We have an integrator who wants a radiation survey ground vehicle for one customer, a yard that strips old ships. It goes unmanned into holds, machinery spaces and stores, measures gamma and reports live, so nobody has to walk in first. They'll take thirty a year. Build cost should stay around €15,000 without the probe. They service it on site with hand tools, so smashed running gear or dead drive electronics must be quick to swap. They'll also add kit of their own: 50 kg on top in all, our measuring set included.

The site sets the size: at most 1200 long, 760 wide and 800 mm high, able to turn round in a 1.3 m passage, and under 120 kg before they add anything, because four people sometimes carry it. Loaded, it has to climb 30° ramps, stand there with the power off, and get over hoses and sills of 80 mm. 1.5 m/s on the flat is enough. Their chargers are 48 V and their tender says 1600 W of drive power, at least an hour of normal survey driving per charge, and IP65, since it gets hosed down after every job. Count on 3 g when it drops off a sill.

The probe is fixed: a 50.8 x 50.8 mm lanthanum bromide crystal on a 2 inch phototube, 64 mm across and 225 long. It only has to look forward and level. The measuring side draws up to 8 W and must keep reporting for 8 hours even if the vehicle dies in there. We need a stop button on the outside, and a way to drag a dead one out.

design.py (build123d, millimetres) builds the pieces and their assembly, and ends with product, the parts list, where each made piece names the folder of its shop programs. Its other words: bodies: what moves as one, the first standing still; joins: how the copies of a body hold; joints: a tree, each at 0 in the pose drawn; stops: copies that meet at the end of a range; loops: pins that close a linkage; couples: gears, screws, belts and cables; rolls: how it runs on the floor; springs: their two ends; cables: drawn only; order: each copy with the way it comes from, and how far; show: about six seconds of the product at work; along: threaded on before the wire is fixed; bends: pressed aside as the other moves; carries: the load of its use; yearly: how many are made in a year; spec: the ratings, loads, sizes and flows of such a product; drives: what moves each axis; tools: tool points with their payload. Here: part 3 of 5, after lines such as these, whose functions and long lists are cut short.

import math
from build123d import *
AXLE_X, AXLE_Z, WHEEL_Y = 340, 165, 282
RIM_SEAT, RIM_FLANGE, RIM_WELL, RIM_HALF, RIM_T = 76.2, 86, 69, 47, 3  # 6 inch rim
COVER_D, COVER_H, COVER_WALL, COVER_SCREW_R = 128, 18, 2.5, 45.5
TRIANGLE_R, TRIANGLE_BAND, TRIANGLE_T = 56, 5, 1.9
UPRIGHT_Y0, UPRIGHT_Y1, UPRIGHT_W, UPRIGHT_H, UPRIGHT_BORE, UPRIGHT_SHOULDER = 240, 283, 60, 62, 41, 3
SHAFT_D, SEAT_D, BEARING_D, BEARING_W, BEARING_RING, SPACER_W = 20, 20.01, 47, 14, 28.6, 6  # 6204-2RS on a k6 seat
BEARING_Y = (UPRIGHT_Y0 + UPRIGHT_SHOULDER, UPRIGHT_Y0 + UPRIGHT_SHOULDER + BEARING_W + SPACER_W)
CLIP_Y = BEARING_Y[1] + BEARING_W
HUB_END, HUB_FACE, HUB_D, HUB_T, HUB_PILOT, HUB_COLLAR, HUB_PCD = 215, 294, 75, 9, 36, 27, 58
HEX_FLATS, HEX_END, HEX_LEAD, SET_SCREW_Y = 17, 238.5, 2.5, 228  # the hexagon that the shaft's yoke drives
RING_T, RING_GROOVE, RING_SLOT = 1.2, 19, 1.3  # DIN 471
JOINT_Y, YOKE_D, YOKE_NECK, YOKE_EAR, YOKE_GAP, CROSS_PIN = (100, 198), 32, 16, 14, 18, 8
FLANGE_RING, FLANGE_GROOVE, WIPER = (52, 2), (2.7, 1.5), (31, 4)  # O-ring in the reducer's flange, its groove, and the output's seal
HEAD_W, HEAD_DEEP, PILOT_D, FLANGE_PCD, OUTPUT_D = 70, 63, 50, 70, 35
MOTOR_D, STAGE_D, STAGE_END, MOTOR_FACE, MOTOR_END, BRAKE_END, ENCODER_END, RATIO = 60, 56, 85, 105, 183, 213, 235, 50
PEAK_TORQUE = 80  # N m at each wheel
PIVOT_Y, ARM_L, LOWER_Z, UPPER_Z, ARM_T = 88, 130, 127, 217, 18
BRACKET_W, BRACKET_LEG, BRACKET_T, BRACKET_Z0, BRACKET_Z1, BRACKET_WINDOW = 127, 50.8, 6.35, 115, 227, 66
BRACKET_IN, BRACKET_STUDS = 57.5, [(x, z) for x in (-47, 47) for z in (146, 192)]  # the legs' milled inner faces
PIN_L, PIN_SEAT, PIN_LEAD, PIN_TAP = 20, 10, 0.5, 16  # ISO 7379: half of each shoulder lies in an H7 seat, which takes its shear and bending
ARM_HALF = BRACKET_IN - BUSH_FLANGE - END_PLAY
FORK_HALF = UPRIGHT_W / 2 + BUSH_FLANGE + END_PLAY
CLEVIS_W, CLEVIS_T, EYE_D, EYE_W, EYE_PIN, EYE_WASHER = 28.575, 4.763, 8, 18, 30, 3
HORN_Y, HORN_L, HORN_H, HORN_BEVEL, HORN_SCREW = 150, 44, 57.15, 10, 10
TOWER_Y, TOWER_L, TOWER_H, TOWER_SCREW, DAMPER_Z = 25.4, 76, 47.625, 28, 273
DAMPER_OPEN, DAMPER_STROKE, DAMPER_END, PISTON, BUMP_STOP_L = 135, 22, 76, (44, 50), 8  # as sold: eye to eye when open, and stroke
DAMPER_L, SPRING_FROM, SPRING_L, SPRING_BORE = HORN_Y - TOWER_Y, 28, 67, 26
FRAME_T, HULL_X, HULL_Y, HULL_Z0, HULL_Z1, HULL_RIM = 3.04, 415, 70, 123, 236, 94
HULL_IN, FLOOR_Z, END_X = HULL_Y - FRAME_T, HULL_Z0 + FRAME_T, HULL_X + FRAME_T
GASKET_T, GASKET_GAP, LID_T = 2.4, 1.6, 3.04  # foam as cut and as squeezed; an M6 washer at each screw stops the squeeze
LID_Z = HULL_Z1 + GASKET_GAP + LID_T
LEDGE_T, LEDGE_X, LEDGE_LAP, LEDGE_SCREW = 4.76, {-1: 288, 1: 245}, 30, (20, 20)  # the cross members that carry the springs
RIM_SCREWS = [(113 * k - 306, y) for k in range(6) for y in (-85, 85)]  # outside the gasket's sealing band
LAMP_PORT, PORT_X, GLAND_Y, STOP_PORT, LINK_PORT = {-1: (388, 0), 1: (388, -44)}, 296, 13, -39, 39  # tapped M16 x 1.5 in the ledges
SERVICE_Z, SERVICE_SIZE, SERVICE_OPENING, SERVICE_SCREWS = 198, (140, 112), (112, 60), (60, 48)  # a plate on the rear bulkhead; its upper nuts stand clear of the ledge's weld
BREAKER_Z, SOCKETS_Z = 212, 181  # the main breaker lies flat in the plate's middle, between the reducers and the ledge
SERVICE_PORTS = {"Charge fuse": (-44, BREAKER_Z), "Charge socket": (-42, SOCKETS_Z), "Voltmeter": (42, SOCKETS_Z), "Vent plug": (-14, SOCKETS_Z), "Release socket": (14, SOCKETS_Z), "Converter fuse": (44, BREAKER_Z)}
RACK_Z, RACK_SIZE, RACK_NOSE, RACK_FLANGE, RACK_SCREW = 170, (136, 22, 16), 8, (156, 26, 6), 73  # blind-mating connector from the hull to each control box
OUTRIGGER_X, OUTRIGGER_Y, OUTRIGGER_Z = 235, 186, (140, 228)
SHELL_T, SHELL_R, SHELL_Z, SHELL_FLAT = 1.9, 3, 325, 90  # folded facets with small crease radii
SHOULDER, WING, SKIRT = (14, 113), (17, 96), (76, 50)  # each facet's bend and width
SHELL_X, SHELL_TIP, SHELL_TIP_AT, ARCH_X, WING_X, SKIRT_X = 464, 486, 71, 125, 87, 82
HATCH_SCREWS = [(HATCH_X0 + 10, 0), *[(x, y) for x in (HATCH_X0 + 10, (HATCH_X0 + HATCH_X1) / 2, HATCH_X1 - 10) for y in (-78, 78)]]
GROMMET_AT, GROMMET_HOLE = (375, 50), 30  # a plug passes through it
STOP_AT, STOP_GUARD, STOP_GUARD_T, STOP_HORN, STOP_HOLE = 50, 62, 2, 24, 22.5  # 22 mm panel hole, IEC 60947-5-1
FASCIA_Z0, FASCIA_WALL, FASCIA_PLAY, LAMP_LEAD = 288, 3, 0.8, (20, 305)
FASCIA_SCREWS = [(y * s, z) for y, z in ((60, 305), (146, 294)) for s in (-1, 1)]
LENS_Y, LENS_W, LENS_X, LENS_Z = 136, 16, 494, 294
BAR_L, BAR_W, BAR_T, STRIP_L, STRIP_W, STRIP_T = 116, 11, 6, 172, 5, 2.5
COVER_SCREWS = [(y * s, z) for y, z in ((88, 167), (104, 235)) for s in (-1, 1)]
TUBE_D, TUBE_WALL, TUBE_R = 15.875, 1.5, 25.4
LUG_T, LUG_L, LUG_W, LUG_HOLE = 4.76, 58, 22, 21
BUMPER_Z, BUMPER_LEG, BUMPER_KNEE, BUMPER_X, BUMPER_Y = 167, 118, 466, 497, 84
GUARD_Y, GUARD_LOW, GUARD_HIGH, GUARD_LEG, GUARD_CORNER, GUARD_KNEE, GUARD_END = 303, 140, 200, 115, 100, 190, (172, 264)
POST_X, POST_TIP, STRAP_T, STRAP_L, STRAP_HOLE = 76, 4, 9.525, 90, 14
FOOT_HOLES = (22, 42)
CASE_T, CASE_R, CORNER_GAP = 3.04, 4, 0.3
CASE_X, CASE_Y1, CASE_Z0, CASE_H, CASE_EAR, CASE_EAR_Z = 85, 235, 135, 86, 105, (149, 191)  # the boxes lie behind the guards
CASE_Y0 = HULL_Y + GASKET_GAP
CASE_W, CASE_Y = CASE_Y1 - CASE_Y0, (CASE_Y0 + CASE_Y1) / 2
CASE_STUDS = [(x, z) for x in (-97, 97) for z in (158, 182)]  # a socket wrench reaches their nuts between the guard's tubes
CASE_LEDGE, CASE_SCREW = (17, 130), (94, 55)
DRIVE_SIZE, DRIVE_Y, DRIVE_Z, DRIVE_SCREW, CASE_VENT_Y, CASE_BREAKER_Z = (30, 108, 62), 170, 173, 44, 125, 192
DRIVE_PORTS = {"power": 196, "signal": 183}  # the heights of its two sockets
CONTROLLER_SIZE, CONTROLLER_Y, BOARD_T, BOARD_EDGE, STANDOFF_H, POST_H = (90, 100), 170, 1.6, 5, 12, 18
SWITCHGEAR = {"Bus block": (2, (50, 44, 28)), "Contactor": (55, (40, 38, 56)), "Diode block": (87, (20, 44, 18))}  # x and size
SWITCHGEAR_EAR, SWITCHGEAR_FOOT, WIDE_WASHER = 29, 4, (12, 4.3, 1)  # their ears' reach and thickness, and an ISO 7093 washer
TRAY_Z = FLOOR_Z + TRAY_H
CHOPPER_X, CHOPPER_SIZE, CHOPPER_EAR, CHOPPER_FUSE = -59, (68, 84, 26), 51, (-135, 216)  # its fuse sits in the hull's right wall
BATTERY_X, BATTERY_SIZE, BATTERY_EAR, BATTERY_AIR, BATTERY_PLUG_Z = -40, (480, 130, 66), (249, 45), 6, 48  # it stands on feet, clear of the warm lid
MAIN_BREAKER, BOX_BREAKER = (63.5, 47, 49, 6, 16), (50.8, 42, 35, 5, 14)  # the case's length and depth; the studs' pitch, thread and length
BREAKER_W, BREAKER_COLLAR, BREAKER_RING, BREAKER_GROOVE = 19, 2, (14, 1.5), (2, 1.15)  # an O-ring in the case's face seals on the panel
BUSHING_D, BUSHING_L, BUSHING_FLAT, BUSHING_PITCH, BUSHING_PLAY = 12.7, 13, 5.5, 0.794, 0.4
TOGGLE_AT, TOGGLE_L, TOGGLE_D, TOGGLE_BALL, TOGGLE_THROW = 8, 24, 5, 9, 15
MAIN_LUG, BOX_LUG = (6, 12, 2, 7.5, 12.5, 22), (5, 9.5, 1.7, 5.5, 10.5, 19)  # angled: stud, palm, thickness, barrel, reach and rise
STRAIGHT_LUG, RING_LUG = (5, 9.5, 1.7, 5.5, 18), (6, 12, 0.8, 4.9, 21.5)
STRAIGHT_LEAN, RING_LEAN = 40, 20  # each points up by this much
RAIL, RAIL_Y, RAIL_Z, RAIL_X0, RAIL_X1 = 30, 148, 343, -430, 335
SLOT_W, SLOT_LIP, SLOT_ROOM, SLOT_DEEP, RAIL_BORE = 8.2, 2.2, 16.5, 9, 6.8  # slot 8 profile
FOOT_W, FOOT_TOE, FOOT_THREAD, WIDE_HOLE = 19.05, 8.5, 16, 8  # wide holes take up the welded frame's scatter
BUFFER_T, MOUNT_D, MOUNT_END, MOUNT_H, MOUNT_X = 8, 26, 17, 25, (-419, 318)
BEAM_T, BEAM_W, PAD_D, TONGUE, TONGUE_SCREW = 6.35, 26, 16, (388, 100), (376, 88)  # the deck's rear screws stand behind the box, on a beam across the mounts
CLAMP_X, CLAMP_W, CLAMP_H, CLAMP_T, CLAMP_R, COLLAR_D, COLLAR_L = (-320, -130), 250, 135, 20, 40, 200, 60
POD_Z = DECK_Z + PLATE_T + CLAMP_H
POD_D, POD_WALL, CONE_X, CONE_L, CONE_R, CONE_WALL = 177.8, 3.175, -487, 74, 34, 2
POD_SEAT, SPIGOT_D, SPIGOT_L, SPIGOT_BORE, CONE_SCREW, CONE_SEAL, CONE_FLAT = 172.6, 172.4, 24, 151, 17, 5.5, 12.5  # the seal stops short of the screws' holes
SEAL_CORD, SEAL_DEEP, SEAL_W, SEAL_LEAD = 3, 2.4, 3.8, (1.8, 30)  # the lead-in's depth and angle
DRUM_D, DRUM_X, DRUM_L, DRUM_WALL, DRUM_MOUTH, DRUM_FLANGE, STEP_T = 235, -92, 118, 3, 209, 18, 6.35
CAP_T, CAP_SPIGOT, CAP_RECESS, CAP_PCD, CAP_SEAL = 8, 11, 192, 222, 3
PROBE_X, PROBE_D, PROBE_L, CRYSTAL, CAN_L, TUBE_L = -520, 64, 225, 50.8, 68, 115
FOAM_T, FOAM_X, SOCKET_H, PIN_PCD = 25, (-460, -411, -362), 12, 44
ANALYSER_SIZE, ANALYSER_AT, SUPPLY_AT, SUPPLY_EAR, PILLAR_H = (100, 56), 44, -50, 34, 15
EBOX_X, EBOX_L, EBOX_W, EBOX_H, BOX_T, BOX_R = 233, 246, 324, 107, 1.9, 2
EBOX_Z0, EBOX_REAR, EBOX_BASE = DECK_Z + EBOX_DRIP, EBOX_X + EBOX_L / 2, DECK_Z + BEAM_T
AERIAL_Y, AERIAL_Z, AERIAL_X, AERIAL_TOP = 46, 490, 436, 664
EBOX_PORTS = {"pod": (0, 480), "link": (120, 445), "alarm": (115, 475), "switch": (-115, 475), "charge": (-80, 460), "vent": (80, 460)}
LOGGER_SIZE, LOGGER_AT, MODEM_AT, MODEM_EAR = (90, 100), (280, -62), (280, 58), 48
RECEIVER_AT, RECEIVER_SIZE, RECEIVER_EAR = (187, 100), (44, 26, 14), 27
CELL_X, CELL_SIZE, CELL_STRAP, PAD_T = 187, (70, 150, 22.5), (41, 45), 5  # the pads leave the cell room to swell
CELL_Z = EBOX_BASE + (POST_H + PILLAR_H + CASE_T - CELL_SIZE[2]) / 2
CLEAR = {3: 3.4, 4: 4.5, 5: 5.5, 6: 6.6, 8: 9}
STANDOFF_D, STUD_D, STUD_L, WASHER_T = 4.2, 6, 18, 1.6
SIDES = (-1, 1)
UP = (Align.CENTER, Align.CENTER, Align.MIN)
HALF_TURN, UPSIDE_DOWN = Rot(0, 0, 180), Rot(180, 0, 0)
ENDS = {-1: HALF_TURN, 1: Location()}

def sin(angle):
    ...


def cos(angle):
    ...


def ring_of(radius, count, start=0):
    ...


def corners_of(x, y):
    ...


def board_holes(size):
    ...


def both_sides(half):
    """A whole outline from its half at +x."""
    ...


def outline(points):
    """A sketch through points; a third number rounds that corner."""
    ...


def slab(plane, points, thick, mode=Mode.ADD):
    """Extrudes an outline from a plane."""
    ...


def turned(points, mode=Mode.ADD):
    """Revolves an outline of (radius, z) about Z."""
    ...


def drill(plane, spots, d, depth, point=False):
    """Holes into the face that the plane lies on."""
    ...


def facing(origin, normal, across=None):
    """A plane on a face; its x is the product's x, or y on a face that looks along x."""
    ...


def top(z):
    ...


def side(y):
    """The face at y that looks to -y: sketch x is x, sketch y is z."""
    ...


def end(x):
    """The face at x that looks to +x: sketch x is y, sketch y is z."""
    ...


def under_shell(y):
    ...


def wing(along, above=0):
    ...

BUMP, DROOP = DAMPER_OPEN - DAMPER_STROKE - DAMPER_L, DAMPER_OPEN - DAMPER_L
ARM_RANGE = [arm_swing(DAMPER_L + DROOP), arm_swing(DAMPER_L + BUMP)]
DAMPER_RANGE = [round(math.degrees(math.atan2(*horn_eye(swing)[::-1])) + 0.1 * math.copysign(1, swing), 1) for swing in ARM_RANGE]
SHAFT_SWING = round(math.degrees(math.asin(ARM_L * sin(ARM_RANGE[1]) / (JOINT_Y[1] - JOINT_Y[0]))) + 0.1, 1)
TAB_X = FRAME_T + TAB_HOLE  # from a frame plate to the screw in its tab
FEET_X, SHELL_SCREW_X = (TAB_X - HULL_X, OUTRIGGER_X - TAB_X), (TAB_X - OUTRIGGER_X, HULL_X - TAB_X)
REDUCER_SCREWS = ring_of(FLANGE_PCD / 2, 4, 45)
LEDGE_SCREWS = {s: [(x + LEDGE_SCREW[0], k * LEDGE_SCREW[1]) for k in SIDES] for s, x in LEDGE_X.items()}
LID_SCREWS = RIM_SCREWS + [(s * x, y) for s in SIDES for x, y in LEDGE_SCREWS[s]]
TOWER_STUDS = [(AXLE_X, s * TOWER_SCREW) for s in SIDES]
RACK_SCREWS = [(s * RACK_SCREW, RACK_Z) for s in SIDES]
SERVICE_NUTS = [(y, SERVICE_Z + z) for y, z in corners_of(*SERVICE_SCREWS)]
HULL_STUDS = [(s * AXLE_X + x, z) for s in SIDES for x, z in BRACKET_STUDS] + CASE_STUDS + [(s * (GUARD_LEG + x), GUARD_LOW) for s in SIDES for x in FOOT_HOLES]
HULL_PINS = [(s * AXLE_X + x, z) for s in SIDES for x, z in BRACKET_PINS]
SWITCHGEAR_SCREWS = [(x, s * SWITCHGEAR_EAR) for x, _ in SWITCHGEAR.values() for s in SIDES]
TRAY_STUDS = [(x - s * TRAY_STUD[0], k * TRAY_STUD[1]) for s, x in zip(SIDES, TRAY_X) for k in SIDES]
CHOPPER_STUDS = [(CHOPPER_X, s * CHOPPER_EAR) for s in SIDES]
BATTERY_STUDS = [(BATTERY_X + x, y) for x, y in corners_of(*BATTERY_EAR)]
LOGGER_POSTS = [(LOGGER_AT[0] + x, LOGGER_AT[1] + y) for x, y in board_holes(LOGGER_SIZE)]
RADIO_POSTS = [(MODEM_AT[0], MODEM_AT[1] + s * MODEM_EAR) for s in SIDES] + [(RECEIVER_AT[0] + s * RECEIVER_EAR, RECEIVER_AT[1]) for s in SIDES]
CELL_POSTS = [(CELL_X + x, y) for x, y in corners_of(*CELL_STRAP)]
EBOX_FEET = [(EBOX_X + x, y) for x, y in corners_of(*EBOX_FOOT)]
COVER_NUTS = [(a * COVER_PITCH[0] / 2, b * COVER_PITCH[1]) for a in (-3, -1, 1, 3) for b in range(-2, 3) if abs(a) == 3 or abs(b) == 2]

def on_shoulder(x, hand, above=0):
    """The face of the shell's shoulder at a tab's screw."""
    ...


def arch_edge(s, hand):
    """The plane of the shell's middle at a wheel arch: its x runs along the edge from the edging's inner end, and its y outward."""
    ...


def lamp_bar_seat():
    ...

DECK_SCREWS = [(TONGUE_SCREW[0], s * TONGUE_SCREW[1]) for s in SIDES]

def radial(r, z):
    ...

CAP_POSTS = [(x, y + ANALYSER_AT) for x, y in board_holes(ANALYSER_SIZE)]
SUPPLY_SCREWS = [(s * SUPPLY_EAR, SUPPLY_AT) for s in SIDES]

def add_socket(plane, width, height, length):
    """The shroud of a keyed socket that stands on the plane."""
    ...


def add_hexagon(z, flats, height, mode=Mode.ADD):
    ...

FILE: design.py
def add_rack_body():
    """The part of a rack connector's half that lies behind its wall, which is at z = 0."""
    (length, high, deep), (span, wide, thick) = RACK_SIZE, RACK_FLANGE
    slab(top(FRAME_T), both_sides([(length / 2, -high / 2, 2), (length / 2, high / 2, 2)]), -deep - FRAME_T)
    slab(top(0), both_sides([(span / 2, -wide / 2, 3), (span / 2, wide / 2, 3)]), -thick)
    drill(top(0), [(x, 0) for x, _ in RACK_SCREWS], 3, thick)


def rack_nose(play):
    """A trapezium, so that it mates one way only."""
    x, y = RACK_SIZE[0] / 2 - 4 + play, RACK_SIZE[1] / 2 - 4 + play
    return both_sides([(x - 3, -y), (x, y)])


def make_rack_socket():
    with BuildPart() as socket:
        add_rack_body()
        slab(top(FRAME_T), rack_nose(0.3), -RACK_NOSE - 1, Mode.SUBTRACT)
        extrude(top(FRAME_T) * outline(rack_nose(2.3)), amount=2, dir=(0, 0, -1), taper=45, mode=Mode.SUBTRACT)  # funnel
    return socket.part


def make_rack_plug():
    with BuildPart() as plug:
        add_rack_body()
        slab(top(FRAME_T), rack_nose(0), GASKET_GAP + RACK_NOSE)
    return plug.part


def make_module(length, width, high, ears, screw=3, foot=2):
    """A cased unit with two ears along y, or four."""
    with BuildPart() as module:
        slab(top(0), [(a * length / 2, b * width / 2, 3) for a, b in ((-1, -1), (1, -1), (1, 1), (-1, 1))], high)
        x, y = [max(abs(p[k]) for p in ears) + screw + 2 for k in (0, 1)]
        slab(top(0), [(a * x, b * y, 2) for a, b in ((-1, -1), (1, -1), (1, 1), (-1, 1))], foot)
        drill(top(foot), ears, CLEAR[screw], foot)
    return module.part


def make_switchgear(name):
    return make_module(*SWITCHGEAR[name][1], [(0, s * SWITCHGEAR_EAR) for s in SIDES], 4, SWITCHGEAR_FOOT)


def make_servo_drive():
    thick, length, high = DRIVE_SIZE
    with BuildPart() as drive:
        slab(end(0), both_sides([(length / 2, -high / 2, 2), (length / 2, high / 2, 2)]), -thick)
        drill(end(0), [(s * DRIVE_SCREW, 0) for s in SIDES], 4, 9)
        for z in DRIVE_PORTS.values():
            add_socket(facing((-thick, 0, z - DRIVE_Z), (-1, 0, 0)), 38, 12, 6)
    return drive.part


def make_traction_battery():
    (length, width, high), (x, y) = BATTERY_SIZE, BATTERY_EAR
    roof = BATTERY_AIR + high
    with BuildPart() as battery:
        slab(end(-length / 2), both_sides([(width / 2, BATTERY_AIR), (width / 2, roof, 6)]), length)
        for s in SIDES:  # feet
            slab(side(y + 10), [(s * (x + 9), 0), (s * (x + 9), 4), (s * length / 2, 4), (s * length / 2, BATTERY_AIR), (s * (x - 29), BATTERY_AIR), (s * (x - 29), 0)], 2 * y + 20)
        drill(top(4), corners_of(x, y), CLEAR[6], 4)
        slab(side(12), [(-90, roof), (-90, roof + 3), (-60, roof + 7), (60, roof + 7), (90, roof + 3), (90, roof), (74, roof), (58, roof + 4), (-58, roof + 4), (-74, roof)], 24)  # a strap over its centre of mass, so that it lifts level
        with Locations(end(length / 2) * Pos(0, BATTERY_PLUG_Z)):
            Cylinder(15, 12, align=UP)  # socket
    return battery.part


def make_battery_plug():
    with BuildPart() as plug:
        turned([(0, 12.5), (15, 12.5), (15, 2), (18, 2), (18, 18), (15, 18), (15, 36, 3), (0, 36)])
    return plug.part


def make_block(length, width, high):
    with BuildPart() as block:
        slab(top(0), [(a * length / 2, b * width / 2, 1) for a, b in ((-1, -1), (1, -1), (1, 1), (-1, 1))], high)
    return block.part


def make_marker_led():
    with BuildPart() as led:
        turned([(0, -4), (2.9, -4), (2.9, 0), (2.5, 0), (2.5, 8, 2), (0, 8)])
    return led.part


def make_aerial_socket():
    with BuildPart() as socket:
        add_hexagon(-BOX_T - 3, 9, 3)
        turned([(0, -BOX_T - 12), (2.5, -BOX_T - 12), (2.5, -BOX_T), (3.175, -BOX_T), (3.175, 10), (0, 10)])
    return socket.part


def make_aerial():
    reach, rise = AERIAL_X - EBOX_REAR, AERIAL_TOP - AERIAL_Z
    with BuildPart() as aerial:
        turned([(3.175, 3), (6, 3), (6, 16), (7.5, 18), (7.5, reach - 3), (0, reach - 3), (0, 10), (3.175, 10)])
        revolve(Pos(0, 0, reach) * outline([(0, -10), (8.5, -10, 4), (8.5, 30), (7.5, 50), (6, rise, 3), (0, rise)]), Axis((0, 0, reach), (0, 1, 0)))
    return aerial.part


# ---------------------------------------------------------------- bought: the probe, from its front face rearward

def make_crystal():
    with BuildPart() as crystal:
        Cylinder(CRYSTAL / 2, CRYSTAL, align=UP)
    return crystal.part


def make_cup(outer, bore, length, floor):
    with BuildPart() as cup:
        turned([(0, 0), (outer / 2, 0), (outer / 2, length), (bore / 2, length), (bore / 2, floor), (0, floor)])
    return cup.part


def make_disc(d, thick):
    with BuildPart() as disc:
        Cylinder(d / 2, thick, align=UP)
    return disc.part


def make_tube_base():
    high = PROBE_L - CAN_L - 2 - TUBE_L
    with BuildPart() as base:
        Cylinder(PROBE_D / 2 - 1, high, align=UP)
        with Locations(*[(x, y, high) for x, y in ring_of(PIN_PCD / 2, 14)]):
            Cylinder(1.2, 9, align=UP)  # B14A: seen from this end, the pins count clockwise
    return base.part


def make_dynode_stack():
    with BuildPart() as stack:
        turned([(5, 30), (23.9, 30), (23.9, 32), (5, 32)])  # focusing electrode
        with Locations((0, -11, 32), (0, 11, 32)):
            Box(30, 1.5, TUBE_L - 32, align=UP)  # ceramic side plates
        for k in range(10):
            with Locations(Pos(5 * (-1) ** k, 0, 40 + 7 * k) * Rot(0, 40 * (-1) ** k, 0)):
                Box(10, 22, 0.8)
    return stack.part


def make_tube_socket():
    with BuildPart() as socket:
        Cylinder(28, SOCKET_H - 2, align=UP)
        with Locations(*ring_of(PIN_PCD / 2, 14)):
            Cylinder(0.6, SOCKET_H + BOARD_T + 1, align=UP)
        drill(facing((0, 0, 0), (0, 0, -1)), ring_of(PIN_PCD / 2, 14), 2.4, 9.2)
    return socket.part


# ---------------------------------------------------------------- where each copy sits, what holds it and when it goes in

PLACES, COPIES, JOINS, BODIES = {}, {}, [], {"frame": []}


def place(piece, *spots, body=None, join=None):
    """Books copies of a piece and gives their names. join: the copy that holds them, and how."""
    names = []
    for spot in spots:
        PLACES.setdefault(piece, []).append(spot.location if isinstance(spot, Plane) else spot)
        names.append(f"{piece}-{len(PLACES[piece])}")
        COPIES[names[-1]] = PLACES[piece][-1]
    if body:
        BODIES.setdefault(body, []).extend(names)
    if join:
        JOINS.extend([name, join[0][0], join[1]] for name in names)
    return names

def copies(piece, shape):
    return [spot * shape for spot in PLACES[piece]]


def numbers(vector):
    return [round(v, 4) + 0.0 for v in vector]


def put(names, way=(0, 0, 1), travel=40, **more):
    return [{"put": names, "from": numbers(way), "travel": travel, **more}]


def fit(names, travel=30, back=1, then=None):
    """Steps that bring each copy in along its own axis. then: the way on from there, if that is not yet outside."""
    ways = {}
    for name in names:
        ways.setdefault(tuple(numbers(Plane(COPIES[name]).z_dir * back)), []).append(name)
    if then:
        return [{"put": some, "path": [numbers(Vector(way) * travel), numbers(then)]} for way, some in ways.items()]
    return [step for way, some in ways.items() for step in put(some, way, travel)]


def group(name, first, steps, way, travel):
    return [{"group": name, "steps": [{"put": first}, *steps]}, *put(["@" + name], way, travel)]


def spread(plane, spots):
    return [plane.location * Pos(*spot) for spot in spots]


def through_panel(piece, plane, thick, then=None, travel=35):
    """The steps for a panel part and its locknut."""
    part = place(piece, plane)
    nut = place("Panel nut", plane.location * Pos(0, 0, -thick) * Rot(180, 0, 0))
    return fit(part, 35) + fit(nut, travel, then=then)


def push_button(name, joint, plane, thick):
    body, head = place(f"{name} body", plane), place(f"{name} head", plane, body=joint)
    nut = place("Button nut", plane.location * Pos(0, 0, -thick) * Rot(180, 0, 0))
    JOINTS.append({"name": joint, "type": "slide", "on": "frame", "moves": joint, "at": numbers(plane.origin), "axis": numbers(-plane.z_dir), "range": [0, 4], "holds_by": head + body})
    return put(body + head, plane.z_dir, 45) + fit(nut, 36)


def breaker_studs(plane, size):
    """The faces of the line stud's collar and the load stud's: z runs to the rear, and -y is up."""
    return [plane.location * Pos(s * size[2] / 2, 0, -size[1] - BREAKER_COLLAR) * UPSIDE_DOWN for s in SIDES]


def fit_breaker(case, toggle, joint, plane, thick, wiring, then=()):
    """It goes in from behind with its lugs on, and is switched on as drawn. plane: the panel's inner face."""
    lever = Plane(plane.location * Pos(0, 0, TOGGLE_AT) * Rot(0, TOGGLE_THROW, 0))
    body, head = place(case, plane), place(toggle, lever, body=joint)
    JOINTS.append({"name": joint, "type": "hinge", "on": "frame", "moves": joint, "at": numbers(lever.origin), "axis": numbers(-plane.y_dir), "range": [0, 2 * TOGGLE_THROW], "holds_by": head + body})
    over = lambda way: [numbers(plane.z_dir * way * BUSHING_L), numbers(lever.z_dir * way * TOGGLE_L)]
    seal = place("Breaker seal", plane.offset(-BREAKER_GROOVE[1] / 2))
    steps = [{"put": body + head}, {"put": seal, "path": over(1)}, *wiring]
    return [{"group": joint, "steps": steps}, {"put": ["@" + joint], "path": [*over(-1), *[numbers(way) for way in then]]}, {"put": place("Breaker nut", plane.offset(thick)), "path": over(1)}]


X, Y, Z, DOWN = Vector(1, 0, 0), Vector(0, 1, 0), Vector(0, 0, 1), Vector(0, 0, -1)
CORNERS = {"front left": (-1, -1), "front right": (-1, 1), "rear left": (1, -1), "rear right": (1, 1)}
JOINTS, LOOPS, COUPLES, STOPS, SPRINGS, BENDS, DRIVES, WHEELS = [], [], [], [], [], [], [], []


LAMP_SOCKETS, STOP_SOCKET = [Pos(s * x, y, HULL_Z1) for s, (x, y) in LAMP_PORT.items()], Pos(PORT_X, STOP_PORT, HULL_Z1)
LINK_SOCKETS = [Pos(PORT_X, LINK_PORT, HULL_Z1), facing((EBOX_REAR, *EBOX_PORTS["link"]), (1, 0, 0))]
AERIAL_SOCKETS = [facing((EBOX_REAR, s * AERIAL_Y, AERIAL_Z), (1, 0, 0)) for s in SIDES]


MAIN_SEAT = facing((END_X + GASKET_GAP, 0, BREAKER_Z), (1, 0, 0))
MAIN_STUDS = breaker_studs(MAIN_SEAT, MAIN_BREAKER)
MAIN_LUGS = [stud * ENDS[-s] for s, stud in zip(SIDES, MAIN_STUDS)]
RING_LUGS = [stud * Pos(0, 0, MAIN_LUG[2]) * ENDS[s] * Rot(0, 0, -s * RING_LEAN) for s, stud in zip(SIDES, MAIN_STUDS)]
BOX_SEATS = {hand: facing((0, hand * (CASE_Y1 - CASE_T), CASE_BREAKER_Z), (0, hand, 0), (-hand, 0, 0)) for hand in SIDES}
BOX_STUDS = {hand: breaker_studs(seat, BOX_BREAKER) for hand, seat in BOX_SEATS.items()}
BOX_LUGS = {hand: (line, load * Rot(0, 0, 180 + STRAIGHT_LEAN)) for hand, (line, load) in BOX_STUDS.items()}


def weld_frame():
    """Studs and blind nuts wherever a fixing would otherwise make a hole into the sealed hull; the coat closes the seams round their heads.

    The pilot pins' shanks are masked with silicone caps, as the threads are, so that they keep their 6 mm."""
    tub, under = place("Hull tub", Location()), HULL_Z1 - LEDGE_T
    in_walls = lambda spots: [facing((x, s * HULL_IN, z), (0, s, 0)) for s in SIDES for x, z in spots]
    studs = place("Clinch stud M6", *in_walls(HULL_STUDS), *spread(top(HULL_Z0), CHOPPER_STUDS + TRAY_STUDS), join=(tub, "press")) + place("Pilot pin", *in_walls(HULL_PINS), join=(tub, "press"))
    steps = [{"put": tub}, *fit(studs, 22, -1)]
    steps += fit(place("Clinch nut M5", *[Pos(x, y, HULL_Z1 - FRAME_T) * UPSIDE_DOWN for x, y in RIM_SCREWS], join=(tub, "press")), 8)
    nuts = []
    for s, name in zip(SIDES, ("Front ledge", "Rear ledge")):
        seat = ENDS[s] * Pos(0, 0, under)
        ledge = place(name, seat, join=(tub, "weld"))
        own = fit(place("Clinch stud M6", *[seat * Pos(*p) for p in TOWER_STUDS], join=(ledge, "press")), 22, -1)
        own += fit(place("Blind nut M5", *[seat * Pos(*p) * UPSIDE_DOWN for p in LEDGE_SCREWS[s]], join=(ledge, "press")), 8)
        steps += group(name.lower(), ledge, own, Z, 40)
        plate = place("Bulkhead" if s < 0 else "Rear bulkhead", ENDS[s] * Pos(HULL_X, 0, 0), join=(tub, "weld"))
        JOINS.append([ledge[0], plate[0], "weld"])
        if s < 0:
            steps += put(plate, -X)
        else:
            blind = place("Blind nut M5", *[facing((HULL_X, y, z), (-1, 0, 0)) for y, z in SERVICE_NUTS], join=(plate, "press"))
            own = fit(blind[::2], 8)
            steps += group("rear bulkhead", plate, own, X, 40) + put(place("Tow eye", Pos(END_X, 0, HULL_Z0), join=(plate, "weld")), X)
        for hand in SIDES:
            rigger = place("Outrigger A" if hand * s > 0 else "Outrigger B", ENDS[s] * Pos(OUTRIGGER_X, 0, 0), join=(tub, "weld"))
            steps += put(rigger, Y * hand)
            for holder, x in ((plate, HULL_X), (rigger, OUTRIGGER_X)):
                nuts += place("Clinch nut M6", on_shoulder(s * (x - TAB_X), hand, -SHELL_T - FRAME_T).location * UPSIDE_DOWN, join=(holder, "press"))
            nuts += place("Clinch nut M6", *[facing((s * HULL_X, hand * BUMPER_LEG, BUMPER_Z + k * LUG_HOLE), (-s, 0, 0)) for k in SIDES], join=(plate, "press"))
            nuts += place("Clinch nut M6", *[facing((s * (OUTRIGGER_X + FRAME_T), hand * GUARD_END[0], GUARD_END[1] + k * LUG_HOLE), (s, 0, 0)) for k in SIDES], join=(rigger, "press"))
        nuts += place("Clinch nut M4", *[facing((s * HULL_X, y, z), (-s, 0, 0)) for y, z in COVER_SCREWS], join=(plate, "press"))
    return steps + fit(nuts, 8) + fit(blind[1::2], 8)  # the service plate's upper nuts go in once the seam under them is welded


def corner_frame(corner):
    """A corner's own frame: origin under the axle's middle, +y outboard."""
    along, hand = CORNERS[corner]
    return Pos(along * AXLE_X, 0, 0) * ENDS[hand]


def on_axle(corner, y=0):
    """On the wheel's axis, z outboard and -y up."""
    return corner_frame(corner) * Pos(0, y, AXLE_Z) * Rot(-90, 0, 0)


def point(corner, y, z):
    return numbers((corner_frame(corner) * Pos(0, y, z)).position)


def fit_gear_motor(corner):
    """Its flange bears on the bare steel wall, which takes its torque and its heat. It slides out from under the ledge; changing it takes its corner, the deck, the shell, the battery and the lid off."""
    along, hand = CORNERS[corner]
    seat, over = on_axle(corner, HULL_IN), along * hand > 0
    case = seat * Rot(0, 0, 180 * over)
    motor = case * Pos(0, 0, -HEAD_DEEP / 2) * Rot(180 * (not over), 0, 0) * Pos(0, 0, HEAD_DEEP / 2)  # turned on its square flange, so that the socket is up
    fixed = place("Reducer housing", case) + [name for piece in ("Motor stator", "Motor brake", "Motor encoder") for name in place(piece, motor)]
    rotor = place("Motor rotor", case, body=f"{corner} rotor")
    output = place("Reducer output", seat, body=f"{corner} output") + place("Output seal", seat * Pos(0, 0, -1.5), body=f"{corner} output")
    JOINTS.append({"name": f"{corner} drive", "type": "hinge", "on": "frame", "moves": f"{corner} output", "at": point(corner, HULL_IN, AXLE_Z), "axis": [0, 1, 0]})
    JOINTS.append({"name": f"{corner} rotor", "type": "hinge", "on": "frame", "moves": f"{corner} rotor", "at": point(corner, HULL_IN - HEAD_DEEP / 2, AXLE_Z), "axis": [1, 0, 0]})
    COUPLES.append({"follows": f"{corner} rotor", "drive": f"{corner} drive", "ratio": RATIO * along * hand, "between": rotor + output[:1], "unit": True})
    # 1.27 N m x 50 x 0.9 up to 3000 rpm, then 400 W on to 6000 rpm, which is 2 m/s; the servo drive limits the peak, and ends it after 3 s
    DRIVES.append({"joint": f"{corner} drive", "by": [fixed[1], rotor[0]], "rated": 57, "peak": PEAK_TORQUE, "speed": 720, "brake": True})
    screws = place("Sealing screw M6x12", *[on_axle(corner, HULL_Y) * Pos(*p) for p in REDUCER_SCREWS])
    steps = [{"put": fixed + rotor + output}, *fit(place("Flange seal", seat * Pos(0, 0, -FLANGE_GROOVE[1] / 2)))]
    path = [[0, -5 * hand, 0], [0, 0, 14], [along * (LEDGE_X[along] - AXLE_X - HEAD_W / 2 - 3), 0, 0], [0, 0, 220]]
    return [{"group": f"{corner} gear motor", "steps": steps}, {"put": [f"@{corner} gear motor"], "path": path}, *fit(screws)]


def wire_hull():
    """All that the hull's leads end on goes in while the hull is open, and is wired from above. Every fuse and breaker is reached from outside."""
    steps = put(place("Brake chopper", Pos(CHOPPER_X, 0, FLOOR_Z)), travel=120) + fit(place("Lock nut M6", *spread(top(FLOOR_Z + 2), CHOPPER_STUDS)), 120)
    steps += through_panel("Chopper fuse", facing((CHOPPER_FUSE[0], HULL_Y, CHOPPER_FUSE[1]), (0, 1, 0)), FRAME_T, Z * 40, 28)
    tray, ears = place("Switchgear tray", Pos(0, 0, FLOOR_Z)), TRAY_Z + SWITCHGEAR_FOOT
    own = fit(place("Clinch nut M4", *[Pos(x, y, TRAY_Z - BOX_T) * UPSIDE_DOWN for x, y in SWITCHGEAR_SCREWS], join=(tray, "press")), 25)
    own += put([name for piece, (x, _) in SWITCHGEAR.items() for name in place(piece, Pos(x, 0, TRAY_Z))])
    own += fit(place("Wide washer M4", *spread(top(ears), SWITCHGEAR_SCREWS)), 60) + fit(place("Button screw M4x10", *spread(top(ears + WIDE_WASHER[2]), SWITCHGEAR_SCREWS)), 60)
    steps += group("switchgear", tray, own, Z, 120) + fit(place("Lock nut M6", *spread(top(FLOOR_Z + BOX_T), TRAY_STUDS)), 120)
    for hand in SIDES:
        steps += fit(place("Rack socket", facing((0, hand * HULL_IN, RACK_Z), (0, hand, 0), (hand, 0, 0))), 6, -1, Z * 90)
        steps += fit(place("Sunk screw M3x8", *[facing((x, hand * HULL_Y, z), (0, hand, 0)) for x, z in RACK_SCREWS]))
    steps += fit(place("Cable socket", *LAMP_SOCKETS, STOP_SOCKET, LINK_SOCKETS[0]) + place("Power gland", *[Pos(PORT_X, s * GLAND_Y, HULL_Z1) for s in SIDES]))
    seat = facing((END_X + GASKET_GAP, 0, SERVICE_Z), (1, 0, 0))
    plate, outside = place("Service plate", seat), lambda y, z: facing((END_X + GASKET_GAP + LID_T, y, z), (1, 0, 0))
    own = [step for piece, at in SERVICE_PORTS.items() for step in through_panel(piece, outside(*at), LID_T)]
    wiring = fit(place("Main lug", *MAIN_LUGS)) + fit(place("Ring terminal", *RING_LUGS)) + fit(place("Flange nut M6", *[stud * Pos(0, 0, MAIN_LUG[2] + RING_LUG[2]) for stud in MAIN_STUDS]))
    own += fit_breaker("Breaker body", "Breaker head", "breaker", MAIN_SEAT, LID_T, wiring)
    own += put(place("Service gasket", seat.offset(-GASKET_T), join=(plate, "glue")), -X) + fit(place("Washer M6", *spread(end(END_X), SERVICE_NUTS)), 10, -1)
    return steps + group("service plate", plate, own, X, 85) + fit(place("Button screw M5x12", *[outside(*at) for at in SERVICE_NUTS]))


def fit_control_box(hand):
    """It is wired and closed on the bench, and plugs in as it slides onto its four studs; it drops out between the guard's legs with no lead on it."""
    name, frame, under = "left" if hand < 0 else "right", ENDS[hand] * Pos(0, CASE_Y, CASE_Z0), CASE_H + GASKET_GAP
    box, steps, nuts = place("Control box", frame), [], []
    for s in SIDES:
        plate = place("Box end", frame * Pos(s * (CASE_X - CASE_T / 2) - CASE_T / 2, 0, 0), join=(box, "weld"))
        seat = frame * ENDS[s] * Pos(0, 0, CASE_H - CASE_T)
        ledge = place("Box ledge", seat, join=(plate, "weld"))
        steps += put(plate, X * s * hand) + put(ledge, X * s * hand)
        nuts += place("Clinch nut M5", *[seat * Pos(CASE_SCREW[0], k * CASE_SCREW[1]) * UPSIDE_DOWN for k in SIDES], join=(ledge, "press"))
    posts = [(x, hand * CONTROLLER_Y + y) for x, y in board_holes(CONTROLLER_SIZE)]
    steps += fit(nuts, 8) + fit(place("Blind standoff M3x12", *spread(top(CASE_Z0), posts), join=(box, "press")), 16, -1)
    steps += fit(place("Rack plug", facing((0, hand * (CASE_Y0 + CASE_T), RACK_Z), (0, -hand, 0), (-hand, 0, 0))), 15, -1, Z * 70)
    steps += fit(place("Sunk screw M3x8", *[facing((x, hand * CASE_Y0, z), (0, -hand, 0)) for x, z in RACK_SCREWS]))
    for s in SIDES:
        steps += put(place("Servo drive", Pos(s * (CASE_X - CASE_T), hand * DRIVE_Y, DRIVE_Z) * ENDS[s]), travel=100)
        steps += fit(place("Sealing screw M4x8", *[facing((s * CASE_X, hand * DRIVE_Y + k * DRIVE_SCREW, DRIVE_Z), (s, 0, 0)) for k in SIDES]))
    steps += put(place("Controller board" if hand < 0 else "Converter", Pos(0, hand * CONTROLLER_Y, CASE_Z0 + STANDOFF_H)), travel=100)
    steps += fit(place("Button screw M3x6", *spread(top(CASE_Z0 + STANDOFF_H + (BOARD_T if hand < 0 else 2)), posts)), 90)
    wiring = fit(place("Box lug", BOX_LUGS[hand][0]) + place("Straight lug", BOX_LUGS[hand][1])) + fit(place("Flange nut M5", *[stud * Pos(0, 0, BOX_LUG[2]) for stud in BOX_STUDS[hand]]))
    steps += fit_breaker("Box breaker", "Box breaker head", f"{name} breaker", BOX_SEATS[hand], CASE_T, wiring, [Z * 50])
    steps += put(place("Washer M6", *[frame * Pos(x, y, CASE_H) for x, y in corners_of(*CASE_SCREW)]))
    lid = place("Control lid", frame * Pos(0, 0, under))
    own = put(place("Control gasket", frame * Pos(0, 0, under - GASKET_T), join=(lid, "glue")), DOWN, 25)
    own += through_panel("Vent plug", facing((0, hand * CASE_VENT_Y, CASE_Z0 + under + CASE_T), (0, 0, 1)), CASE_T)
    steps += group(f"{name} box lid", lid, own, Z, 40) + fit(place("Button screw M5x12", *[frame * Pos(x, y, under + CASE_T) for x, y in corners_of(*CASE_SCREW)]))
    steps += put(place("Window gasket", ENDS[hand] * side(CASE_Y0).location, join=(box, "glue")), Y * -hand)
    on_studs = lambda y: [facing((x, hand * y, z), (0, hand, 0)) for x, z in CASE_STUDS]
    steps = [{"group": f"{name} control box", "steps": [{"put": box}, *steps]}, {"put": [f"@{name} control box"], "path": [[0, 16 * hand, 0], [0, 0, -130]]}]
    return fit(place("Washer M6", *on_studs(HULL_Y))) + steps + fit(place("Lock nut M6", *on_studs(CASE_Y0 + CASE_T)), 170)


def close_hull():
    """The lid carries only the battery; no lead passes through it."""
    under = HULL_Z1 + GASKET_GAP
    lid = place("Hull lid", Pos(0, 0, under))
    own = fit(place("Clinch stud M6", *spread(top(under), BATTERY_STUDS), join=(lid, "press")), 22, -1)
    steps = put(place("Damper tower", *[Pos(s * AXLE_X, 0, HULL_Z1) for s in SIDES])) + fit(place("Lock nut M6", *spread(top(HULL_Z1 + CLEVIS_T), corners_of(AXLE_X, TOWER_SCREW))), 50)
    steps += put(place("Hull gasket", Pos(0, 0, HULL_Z1), join=(["Hull tub-1"], "glue")), travel=100) + put(place("Washer M6", *spread(top(HULL_Z1), LID_SCREWS)), travel=100)
    screws = place("Button screw M5x12", *spread(top(LID_Z), RIM_SCREWS)) + place("Button screw M5x14", *spread(top(LID_Z), LID_SCREWS[len(RIM_SCREWS):]))
    return steps + group("hull lid", lid, own, Z, 110) + fit(screws)


def fit_end(s):
    """Fascia with its lamps, the cover under it, and the bumper."""
    name, turn = "front" if s < 0 else "rear", ENDS[s]
    fascia = place(f"{name.title()} fascia", turn)
    steps = fit(place("Lamp bar", turn * lamp_bar_seat().offset(1 - BAR_T).location, join=(fascia, "glue")), 15)
    steps += put(place("Marker strip", turn * Pos(SHELL_X + STRIP_W / 2 + 0.2, 0, under_shell(0) - FASCIA_PLAY) * Rot(0, 0, 90), join=(fascia, "glue")))
    for hand in SIDES:
        lens = place("Corner lens", turn * Pos(LENS_X, hand * LENS_Y, LENS_Z), join=(fascia, "glue"))
        led = place("Marker LED", turn * end(LENS_X).location * Pos(hand * LENS_Y, LENS_Z), join=(lens, "glue"))
        steps += group(f"{name} lens {(hand + 3) // 2}", lens, fit(led, 15, -1), X * s, 30)
    steps = group(f"{name} fascia", fascia, steps, X * s, 40) + fit(place("Tapping screw", *[facing((s * HULL_X, y, z), (-s, 0, 0)) for y, z in FASCIA_SCREWS]), 45)
    steps += fit(place("Cable plug", LAMP_SOCKETS[s > 0])) + put(place("Nose" if s < 0 else "Tail cover", turn), X * s, 70)
    steps += fit(place("Button screw M4x10", *[facing((s * (END_X + 4), y, z), (s, 0, 0)) for y, z in COVER_SCREWS]), 12)
    tube = place("Bumper tube", turn)
    lugs = place("Guard lug", *[facing((s * END_X, k * BUMPER_LEG, BUMPER_Z), (s, 0, 0), (0, 0, 1)) for k in SIDES], join=(tube, "weld"))
    return steps + group(f"{name} bumper", tube, put(lugs, X * -s), X * s, 90) + fit(place("Cap screw M6x12", *[COPIES[lug] * Pos(k * LUG_HOLE, 0, LUG_T) for lug in lugs for k in SIDES]))


def fit_side_guard(hand):
    turn, middle = ENDS[hand], (GUARD_LOW + GUARD_HIGH) / 2
    lower = place("Lower guard tube", turn)
    posts = place("Guard post", *[turn * Pos(s * POST_X, GUARD_Y, middle) for s in SIDES], join=(lower, "weld"))
    upper = place("Upper guard tube", turn)
    straps = place("Guard strap", *[turn * Pos(s * POST_X, GUARD_Y + (TUBE_D + STRAP_T) / 2, middle) for s in SIDES], join=(lower, "weld"))
    JOINS.extend([name, upper[0], "weld"] for name in posts + straps)
    feet = place("Guard foot", *[facing((s * GUARD_LEG, hand * HULL_Y, GUARD_LOW), (0, hand, 0), (s, 0, 0)) for s in SIDES], join=(lower, "weld"))
    lugs = place("Guard lug", *[facing((s * OUTRIGGER_X, hand * GUARD_END[0], GUARD_END[1]), (-s, 0, 0), (0, 0, 1)) for s in SIDES], join=(upper, "weld"))
    steps = put(posts) + put(upper) + put(straps, Y * hand) + put(feet, Y * -hand) + fit(lugs, 20, -1)
    screws = place("Lock nut M6", *[COPIES[foot] * Pos(x, 0, LUG_T) for foot in feet for x in FOOT_HOLES]) + place("Cap screw M6x12", *[COPIES[lug] * Pos(k * LUG_HOLE, 0, LUG_T) for lug in lugs for k in SIDES])
    return group(f"{'left' if hand < 0 else 'right'} guard", lower, steps, Y * hand, 180) + fit(screws, 14)


def fit_corner(corner):
    """Arms, upright, hub and shaft come off as one, by four nuts and the damper's outer pin. With the brakes released, the wheel is turned until the greased spline enters.

    The bushes are drawn into their seats by a bolt, each on its own lead-in. The pivot screws take 6 N m and threadlocker: their seats carry the load, not their preload."""
    along, hand = CORNERS[corner]
    frame, out, outer_y = corner_frame(corner), Y * hand, PIVOT_Y + ARM_L
    body = lambda name: f"{corner} {name}"
    wheel, carrier = body("wheel"), body("upright")

    def across(half, y, z, way=1):
        return [frame * facing((s * half, y, z), (s * way, 0, 0)).location for s in SIDES]

    upright = place("Upright", frame * Pos(0, 0, AXLE_Z), body=carrier)
    axle = place("Hub axle", on_axle(corner), body=wheel)
    rings = [place("Bearing inner ring", on_axle(corner, y), body=wheel, join=(axle, "press")) + place("Bearing outer ring", on_axle(corner, y), body=carrier) for y in BEARING_Y]
    spacers = place("Inner spacer", on_axle(corner, BEARING_Y[0] + BEARING_W), body=wheel) + place("Outer spacer", on_axle(corner, BEARING_Y[0] + BEARING_W), body=carrier)
    steps = put(rings[0], out, 50) + put(spacers, out) + put(rings[1], out) + put(place("Circlip", on_axle(corner, CLIP_Y), body=carrier), out, 15) + put(axle, out, 70)
    steps += put(place("Shaft circlip", on_axle(corner, BEARING_Y[0] - RING_T), body=wheel), -out, 30)
    shaft = place("Inner yoke", on_axle(corner), body=body("yoke")) + place("Shaft middle", on_axle(corner), body=body("shaft")) + place("Outer yoke", on_axle(corner), body=wheel)
    shaft += [name for y, which in zip(JOINT_Y, ("inner cross", "outer cross")) for name in place("Joint cross", on_axle(corner, y), body=body(which))]
    steps += put(shaft, -out) + fit(place("Set screw M6x8", on_axle(corner) * end(HEX_FLATS / 2 - 0.02 + 8).location * Pos(0, SET_SCREW_Y), body=wheel))
    pins = []
    for which, z in (("lower arm", LOWER_Z), ("upper arm", UPPER_Z)):
        arm = place("Wishbone", frame * Pos(0, PIVOT_Y, z), body=body(which))
        own = fit(place("Pivot bush", *across(FORK_HALF, outer_y, z, -1), body=body(which), join=(arm, "press")), 10)
        if z == UPPER_Z:
            own += put(place("Horn", frame * Pos(0, HORN_Y, z + ARM_T / 2), body=body(which)))
            own += fit(place("Cap screw M6x20", *[frame * Pos(0, HORN_Y + s * HORN_SCREW, z + ARM_T / 2 + CLEVIS_T) for s in SIDES], body=body(which)), 80)
        steps += group(body(which), arm, own, -out, 40) + fit(place("Pivot screw", *across(UPRIGHT_W / 2 - PIN_SEAT, outer_y, z), body=carrier), 40)
        pins += place("Pivot screw", *across(ARM_HALF - PIN_SEAT, PIVOT_Y, z), body=body(which))
        JOINTS.append({"name": body(which), "type": "hinge", "on": "frame", "moves": body(which), "at": point(corner, PIVOT_Y, z), "axis": [hand, 0, 0], "range": ARM_RANGE})
    bracket = place("Corner bracket", frame * Pos(0, HULL_Y, 0))
    bushes = place("Pivot bush", *[spot for z in (LOWER_Z, UPPER_Z) for spot in across(BRACKET_IN, PIVOT_Y, z, -1)], join=(bracket, "press"))
    steps += group(body("bracket"), bracket, fit(bushes, 10), -out, 90) + fit(pins, 40)
    steps = group(corner, upright, steps, out, 130) + fit(place("Lock nut M6", *[frame * facing((x, HULL_Y + BRACKET_T, z), (0, 1, 0)).location for x, z in BRACKET_STUDS]), 20)

    line = frame * Pos(0, TOWER_Y, DAMPER_Z) * Rot(-90, 0, 0)
    damper = place("Damper body", line, body=body("damper")) + place("Damper rod", line, body=body("rod"))
    spring, head = place("Front spring" if along < 0 else "Rear spring", line * Pos(0, 0, SPRING_FROM)), place("Damper head", line, body=body("rod"))
    collar, bumper = place("Spring collar", line, body=body("damper")), place("Bump stop", line, body=body("rod"))
    BENDS.append(bumper + damper[:1])
    steps += group(body("coil-over"), damper + collar, put(bumper, out) + put(spring, out, 90) + put(head, out), Z, 60)
    for y, holder in ((TOWER_Y, None), (HORN_Y, body("upper arm"))):
        seat = facing(Vector(point(corner, y, DAMPER_Z)) + X * along * EYE_PIN / 2, (along, 0, 0))  # the washer seats on the screw's shoulder
        steps += fit(place("Eye screw", seat.location * UPSIDE_DOWN, body=holder), 44) + fit(place("Thick washer M6", seat, body=holder), 14) + fit(place("Lock nut M6", seat.offset(EYE_WASHER), body=holder), 14)

    def hinge(name, on, y, z, axis, **more):
        JOINTS.append({"name": body(name), "type": "hinge", "on": on, "moves": body(name), "at": point(corner, y, z), "axis": axis, **more})

    hinge("upright", body("lower arm"), outer_y, LOWER_Z, [hand, 0, 0], range=[-swing for swing in ARM_RANGE[::-1]])
    hinge("damper", "frame", TOWER_Y, DAMPER_Z, [hand, 0, 0], range=DAMPER_RANGE)
    hinge("rod", body("damper"), TOWER_Y + PISTON[0], DAMPER_Z, [0, hand, 0], type="slide", range=[round(BUMP, 2), round(DROOP, 2)])
    hinge("wheel", carrier, WHEEL_Y, AXLE_Z, [0, 1, 0])
    # The shaft's slide and joints can go further than this: their ranges are what the suspension uses
    hinge("yoke", body("output"), HULL_Y, AXLE_Z, [0, hand, 0], type="slide", range=[0, 1])
    hinge("inner cross", body("yoke"), JOINT_Y[0], AXLE_Z, [1, 0, 0], range=[-SHAFT_SWING, SHAFT_SWING])
    hinge("shaft", body("inner cross"), JOINT_Y[0], AXLE_Z, [0, 0, 1], range=[-SHAFT_SWING, SHAFT_SWING])
    hinge("outer cross", body("shaft"), JOINT_Y[1], AXLE_Z, [0, 0, 1], range=[-SHAFT_SWING, SHAFT_SWING])
    for pair, y, z in ((("upper arm", "upright"), outer_y, UPPER_Z), (("rod", "upper arm"), HORN_Y, DAMPER_Z)):
        LOOPS.append({"between": [body(name) for name in pair], "at": point(corner, y, z), "axis": [1, 0, 0]})
    for ear in across((YOKE_D + YOKE_GAP) / 4, JOINT_Y[1], AXLE_Z):
        LOOPS.append({"between": [body("outer cross"), wheel], "at": numbers(ear.position), "axis": [1, 0, 0]})
    next(joint for joint in JOINTS if joint["name"] == body("lower arm"))["holds_by"] = spring + head
    STOPS.extend({"joint": body("lower arm"), "at": swing, "between": damper} for swing in ARM_RANGE)
    SPRINGS.append({"copy": spring[0], "from": [body("damper"), point(corner, TOWER_Y + SPRING_FROM, DAMPER_Z)], "to": [body("rod"), point(corner, TOWER_Y + SPRING_FROM + SPRING_L, DAMPER_Z)]})
    return steps


def fit_wheel(corner):
    hand, wheel, disc = CORNERS[corner][1], f"{corner} wheel", HUB_FACE + RIM_T
    tyre = place("Tyre", Pos(*point(corner, WHEEL_Y, AXLE_Z)) * Rot(90, 0, 0), body=wheel)
    WHEELS.append([wheel, tyre[0]])
    steps = put(tyre + place("Rim", on_axle(corner, WHEEL_Y), body=wheel), Y * hand, 100)
    steps += fit(place("Cap screw M8x12", *[on_axle(corner, disc) * Pos(*p) for p in ring_of(HUB_PCD / 2, 4, 45)], body=wheel), 60)
    steps += fit(place("Wheel cover", on_axle(corner, disc), body=wheel), 60) + fit(place("Cover retainer", on_axle(corner, disc + COVER_H), body=wheel))
    return steps + fit(place("Button screw M3x25", *[on_axle(corner, disc + COVER_H + TRIANGLE_T) * Pos(*p) for p in ring_of(COVER_SCREW_R, 3, 270)], body=wheel), 60)


def fit_battery():
    """To change it: the deck comes off by four screws and one plug, then the hatch; the pack lifts straight out by its strap."""
    steps = put(place("Traction battery", Pos(BATTERY_X, 0, LID_Z)), travel=100) + fit(place("Lock nut M6", *spread(top(LID_Z + 4), BATTERY_STUDS)), 100)
    steps += fit(place("Battery plug", end(BATTERY_X + BATTERY_SIZE[0] / 2).location * Pos(0, LID_Z + BATTERY_PLUG_Z)), 14, then=Z * 70)
    steps += fit(place("Cable plug", STOP_SOCKET, LINK_SOCKETS[0]), 100)
    return steps + put(place("Hatch", Pos(0, 0, SHELL_Z))) + fit(place("Button screw M4x8", *spread(top(SHELL_Z + SHELL_T), HATCH_SCREWS)))

def fit_shell():
    shell = place("Shell", Location())
    steps = fit(place("Clinch nut M4", *[Pos(x, y, SHELL_Z - SHELL_T) * UPSIDE_DOWN for x, y in HATCH_SCREWS], join=(shell, "press")), 6)
    for hand in SIDES:
        for s in SIDES:
            steps += put(place("Arch cheek A" if s * hand > 0 else "Arch cheek B", ENDS[hand], join=(shell, "glue")), X * s)
            steps += put(place("Edge trim", edge := arch_edge(s, hand), join=(shell, "glue")), edge.y_dir, 15)
    y, z = wing(STOP_AT)
    for hand in SIDES:
        face = facing((0, hand * y, z), (0, hand * sin(SHOULDER[0] + WING[0]), cos(SHOULDER[0] + WING[0])))
        steps += fit(place("Stop guard", face)) + push_button("Stop button", f"{'left' if hand < 0 else 'right'} stop button", face.offset(STOP_GUARD_T), SHELL_T + STOP_GUARD_T)
    steps += fit(place("Grommet", Pos(*GROMMET_AT, SHELL_Z)), 10)
    steps = group("shell", shell, steps, Z, 150)
    for hand in SIDES:
        steps += put(place("Rail foot", *[Pos(x, 0, 0) * ENDS[hand] for x in FEET_X]))
        for screw, along, above in (("Button screw M6x12", SHELL_SCREW_X, 0), ("Cap screw M6x20", FEET_X, FOOT_TOE)):
            steps += fit(place("Washer M6", *[on_shoulder(x, hand, above) for x in along])) + fit(place(screw, *[on_shoulder(x, hand, above + WASHER_T) for x in along]))
    for hand in SIDES:
        y, high = hand * RAIL_Y, RAIL_Z + RAIL
        steps += put(rail := place("Rail", Pos(0, y, RAIL_Z + RAIL / 2))) + fit(place("Cap screw M6x35", *[Pos(x, y, high - SLOT_DEEP) for x in FEET_X]), 50)
        for x, s in zip(MOUNT_X, SIDES):
            ball = place("Mount ball", Pos(x, y, high))
            ends = [name for piece in ("Mount stud", "Mount cap") for name in place(piece, Pos(x, y, high), join=(ball, "glue"))]  # the rubber comes vulcanised to its steel ends
            steps += put(place("Slot nut", Pos(x, y, high - SLOT_LIP)), X * s, 35) + put(ball + ends)
        steps += fit(place("Rail cap", *[facing((x, y, RAIL_Z + RAIL / 2), (s, 0, 0)) for x, s in zip((RAIL_X0, RAIL_X1), SIDES)], join=(rail, "press")), 15)
        steps += put(place("Buffer strip", Pos(sum(MOUNT_X) / 2, y, high), join=(rail, "glue")))
    seat = Pos(0, 0, high + MOUNT_H)
    beam = place("Deck beam", seat)
    steps += group("deck beam", beam, fit(place("Clinch nut M6", *[seat * Pos(*p) * UPSIDE_DOWN for p in DECK_SCREWS], join=(beam, "press")), 8), Z, 40)
    return steps + fit(place("Sunk screw M6x16", *[seat * Pos(MOUNT_X[1], s * RAIL_Y, BEAM_T) for s in SIDES]))


def build_pod():
    on_pod = lambda x: end(x).location * Pos(0, POD_Z)
    tube = place("Pod tube", on_pod(CONE_X))
    ring = place("Step ring", on_pod(DRUM_X), join=(tube, "weld"))
    steps = put(ring, X) + put(place("Drum", on_pod(DRUM_X), join=(ring, "weld")), X)
    for x in CLAMP_X[::-1]:
        steps += [{"put": place("Clamp liner", Pos(x, 0, POD_Z), join=(tube, "glue")), "in_place": "wound"}]
    cone = place("Nose cone", on_pod(CONE_X))
    steps += group("cone", cone, put(place("Cone seal", on_pod(CONE_X + CONE_SEAL + SEAL_W / 2)), X, 15), -X, 40)
    steps += fit(place("Sealing screw M3x8", *[on_pod(CONE_X) * plane.location for plane in radial(POD_D / 2, CONE_SCREW)]))
    parts = {"Crystal can": 0, "Crystal spring": 1.5, "Pressure plate": 5.5, "Crystal boot": 7.5, "Crystal": 10.5, "Crystal window": 10.5 + CRYSTAL, "Optical pad": CAN_L, "Magnetic shield": CAN_L, "Photomultiplier": CAN_L + 2, "Dynode stack": CAN_L + 2, "Tube base": CAN_L + 2 + TUBE_L, "Tube socket": PROBE_L}
    probe = [name for piece, z in parts.items() for name in place(piece, on_pod(PROBE_X + z))]
    rings = place("Foam ring", *[on_pod(x) for x in FOAM_X], join=(["Magnetic shield-1"], "glue"))
    JOINS.extend([name, tube[0], "press"] for name in rings)  # the foam is pushed in by hand, 2 mm tight all round
    own = put(rings, X, 190) + put(place("Divider board", on_pod(PROBE_X + PROBE_L + SOCKET_H), join=(["Tube socket-1"], "solder")), X)
    steps += group("probe", probe, own, X, 560)
    back = DRUM_X + DRUM_L
    cap = place("Rear cap", on_pod(back))
    inside = lambda depth: facing((back - 1 - depth, 0, POD_Z), (-1, 0, 0), (0, -1, 0))
    own = put(place("Cap seal", on_pod(back - CAP_SEAL - SEAL_W / 2)), -X, 15) + fit(place("Cable socket", on_pod(back + CAP_T)))
    own += fit(place("Pillar", *spread(inside(0), CAP_POSTS))) + fit(place("Analyser board", *spread(inside(PILLAR_H), [(0, ANALYSER_AT)]))) + fit(place("High-voltage module", *spread(inside(0), [(0, SUPPLY_AT)])))
    own += fit(place("Button screw M3x6", *spread(inside(PILLAR_H + BOARD_T), CAP_POSTS), *spread(inside(2), SUPPLY_SCREWS)))
    steps += group("rear cap", cap, own, X, 60) + fit(place("Button screw M4x16", *[on_pod(back + CAP_T) * Pos(*p) for p in ring_of(CAP_PCD / 2, 6)]))
    return group("pod", tube, steps + fit(place("Cable plug", on_pod(back + CAP_T)), 14), Z, 150)


def build_electronics():
    """The box is wired, closed and leak-tested on the bench. Its seal lies between its own floor and cover, so the deck may bend under it."""
    low, high, inside = EBOX_BASE + STANDOFF_H, EBOX_BASE + POST_H + PILLAR_H, EBOX_BASE + CASE_T
    floor, on_rim = place("Electronics floor", Pos(EBOX_X, 0, EBOX_BASE)), lambda z: spread(top(z), [(EBOX_X + x, y) for x, y in COVER_NUTS])
    posts = place("Blind standoff M3x12", *spread(top(EBOX_BASE), LOGGER_POSTS + RADIO_POSTS), join=(floor, "press")) + place("Blind standoff M3x18", *spread(top(EBOX_BASE), CELL_POSTS), join=(floor, "press"))
    steps = fit(posts, 30, -1) + fit(place("Blind nut M5", *spread(top(inside), EBOX_FEET), join=(floor, "press")), 8)
    steps += fit(place("Pillar", *spread(top(EBOX_BASE + POST_H), CELL_POSTS)))  # they carry the strap over the cell
    steps += put(pad := place("Cell pad", Pos(CELL_X, 0, inside), join=(floor, "glue")))
    steps += put(place("Detector battery", Pos(CELL_X, 0, CELL_Z), join=(pad, "glue")))  # a strip of pull-tab tape locates it and the strap's pad grips it
    steps += put(place("Logger board", Pos(*LOGGER_AT, low)) + place("Modem", Pos(*MODEM_AT, low)) + place("Radio receiver", Pos(*RECEIVER_AT, low)))
    strap = place("Cell strap", Pos(CELL_X, 0, high))
    steps += group("cell strap", strap, put(place("Cell pad", Pos(CELL_X, 0, high - PAD_T), join=(strap, "glue")), DOWN), Z, 40)
    steps += fit(place("Button screw M3x6", *spread(top(low + BOARD_T), LOGGER_POSTS), *spread(top(low + 2), RADIO_POSTS), *spread(top(high + BOX_T), CELL_POSTS)))
    steps += put(place("Electronics gasket", Pos(EBOX_X, 0, inside), join=(floor, "glue"))) + put(place("Washer M6", *on_rim(inside)))
    cover = place("Electronics cover", Pos(EBOX_X, 0, EBOX_Z0))
    ledge = place("Cover ledge", Pos(EBOX_X, 0, inside + GASKET_GAP), join=(cover, "weld"))
    own = group("cover ledge", ledge, fit(place("Blind nut M5", *on_rim(inside + GASKET_GAP + CASE_T), join=(ledge, "press")), 8), DOWN, 30)
    for piece, x, way in (("Cover front", EBOX_REAR - EBOX_L, -X), ("Cover rear", EBOX_REAR - BOX_T, X)):
        own += put(plate := place(piece, Pos(x, 0, EBOX_Z0), join=(cover, "weld")), way)
        JOINS.append([ledge[0], plate[0], "weld"])
    for piece, (y, z) in zip(("Cable socket", "Cable socket", "Alarm", "Power switch", "Cell charge socket", "Vent plug"), EBOX_PORTS.values()):
        own += through_panel(piece, facing((EBOX_REAR, y, z), (1, 0, 0)), BOX_T, DOWN * 100)
    own += fit(place("Aerial socket", *AERIAL_SOCKETS), 42, -1, DOWN * 100) + fit(place("Aerial nut", *AERIAL_SOCKETS), 15)
    steps += group("electronics cover", cover, own, Z, 60) + fit(place("Button screw M5x12", *[spot * UPSIDE_DOWN for spot in on_rim(EBOX_BASE)]))
    return group("electronics box", floor, steps, Z, 40)
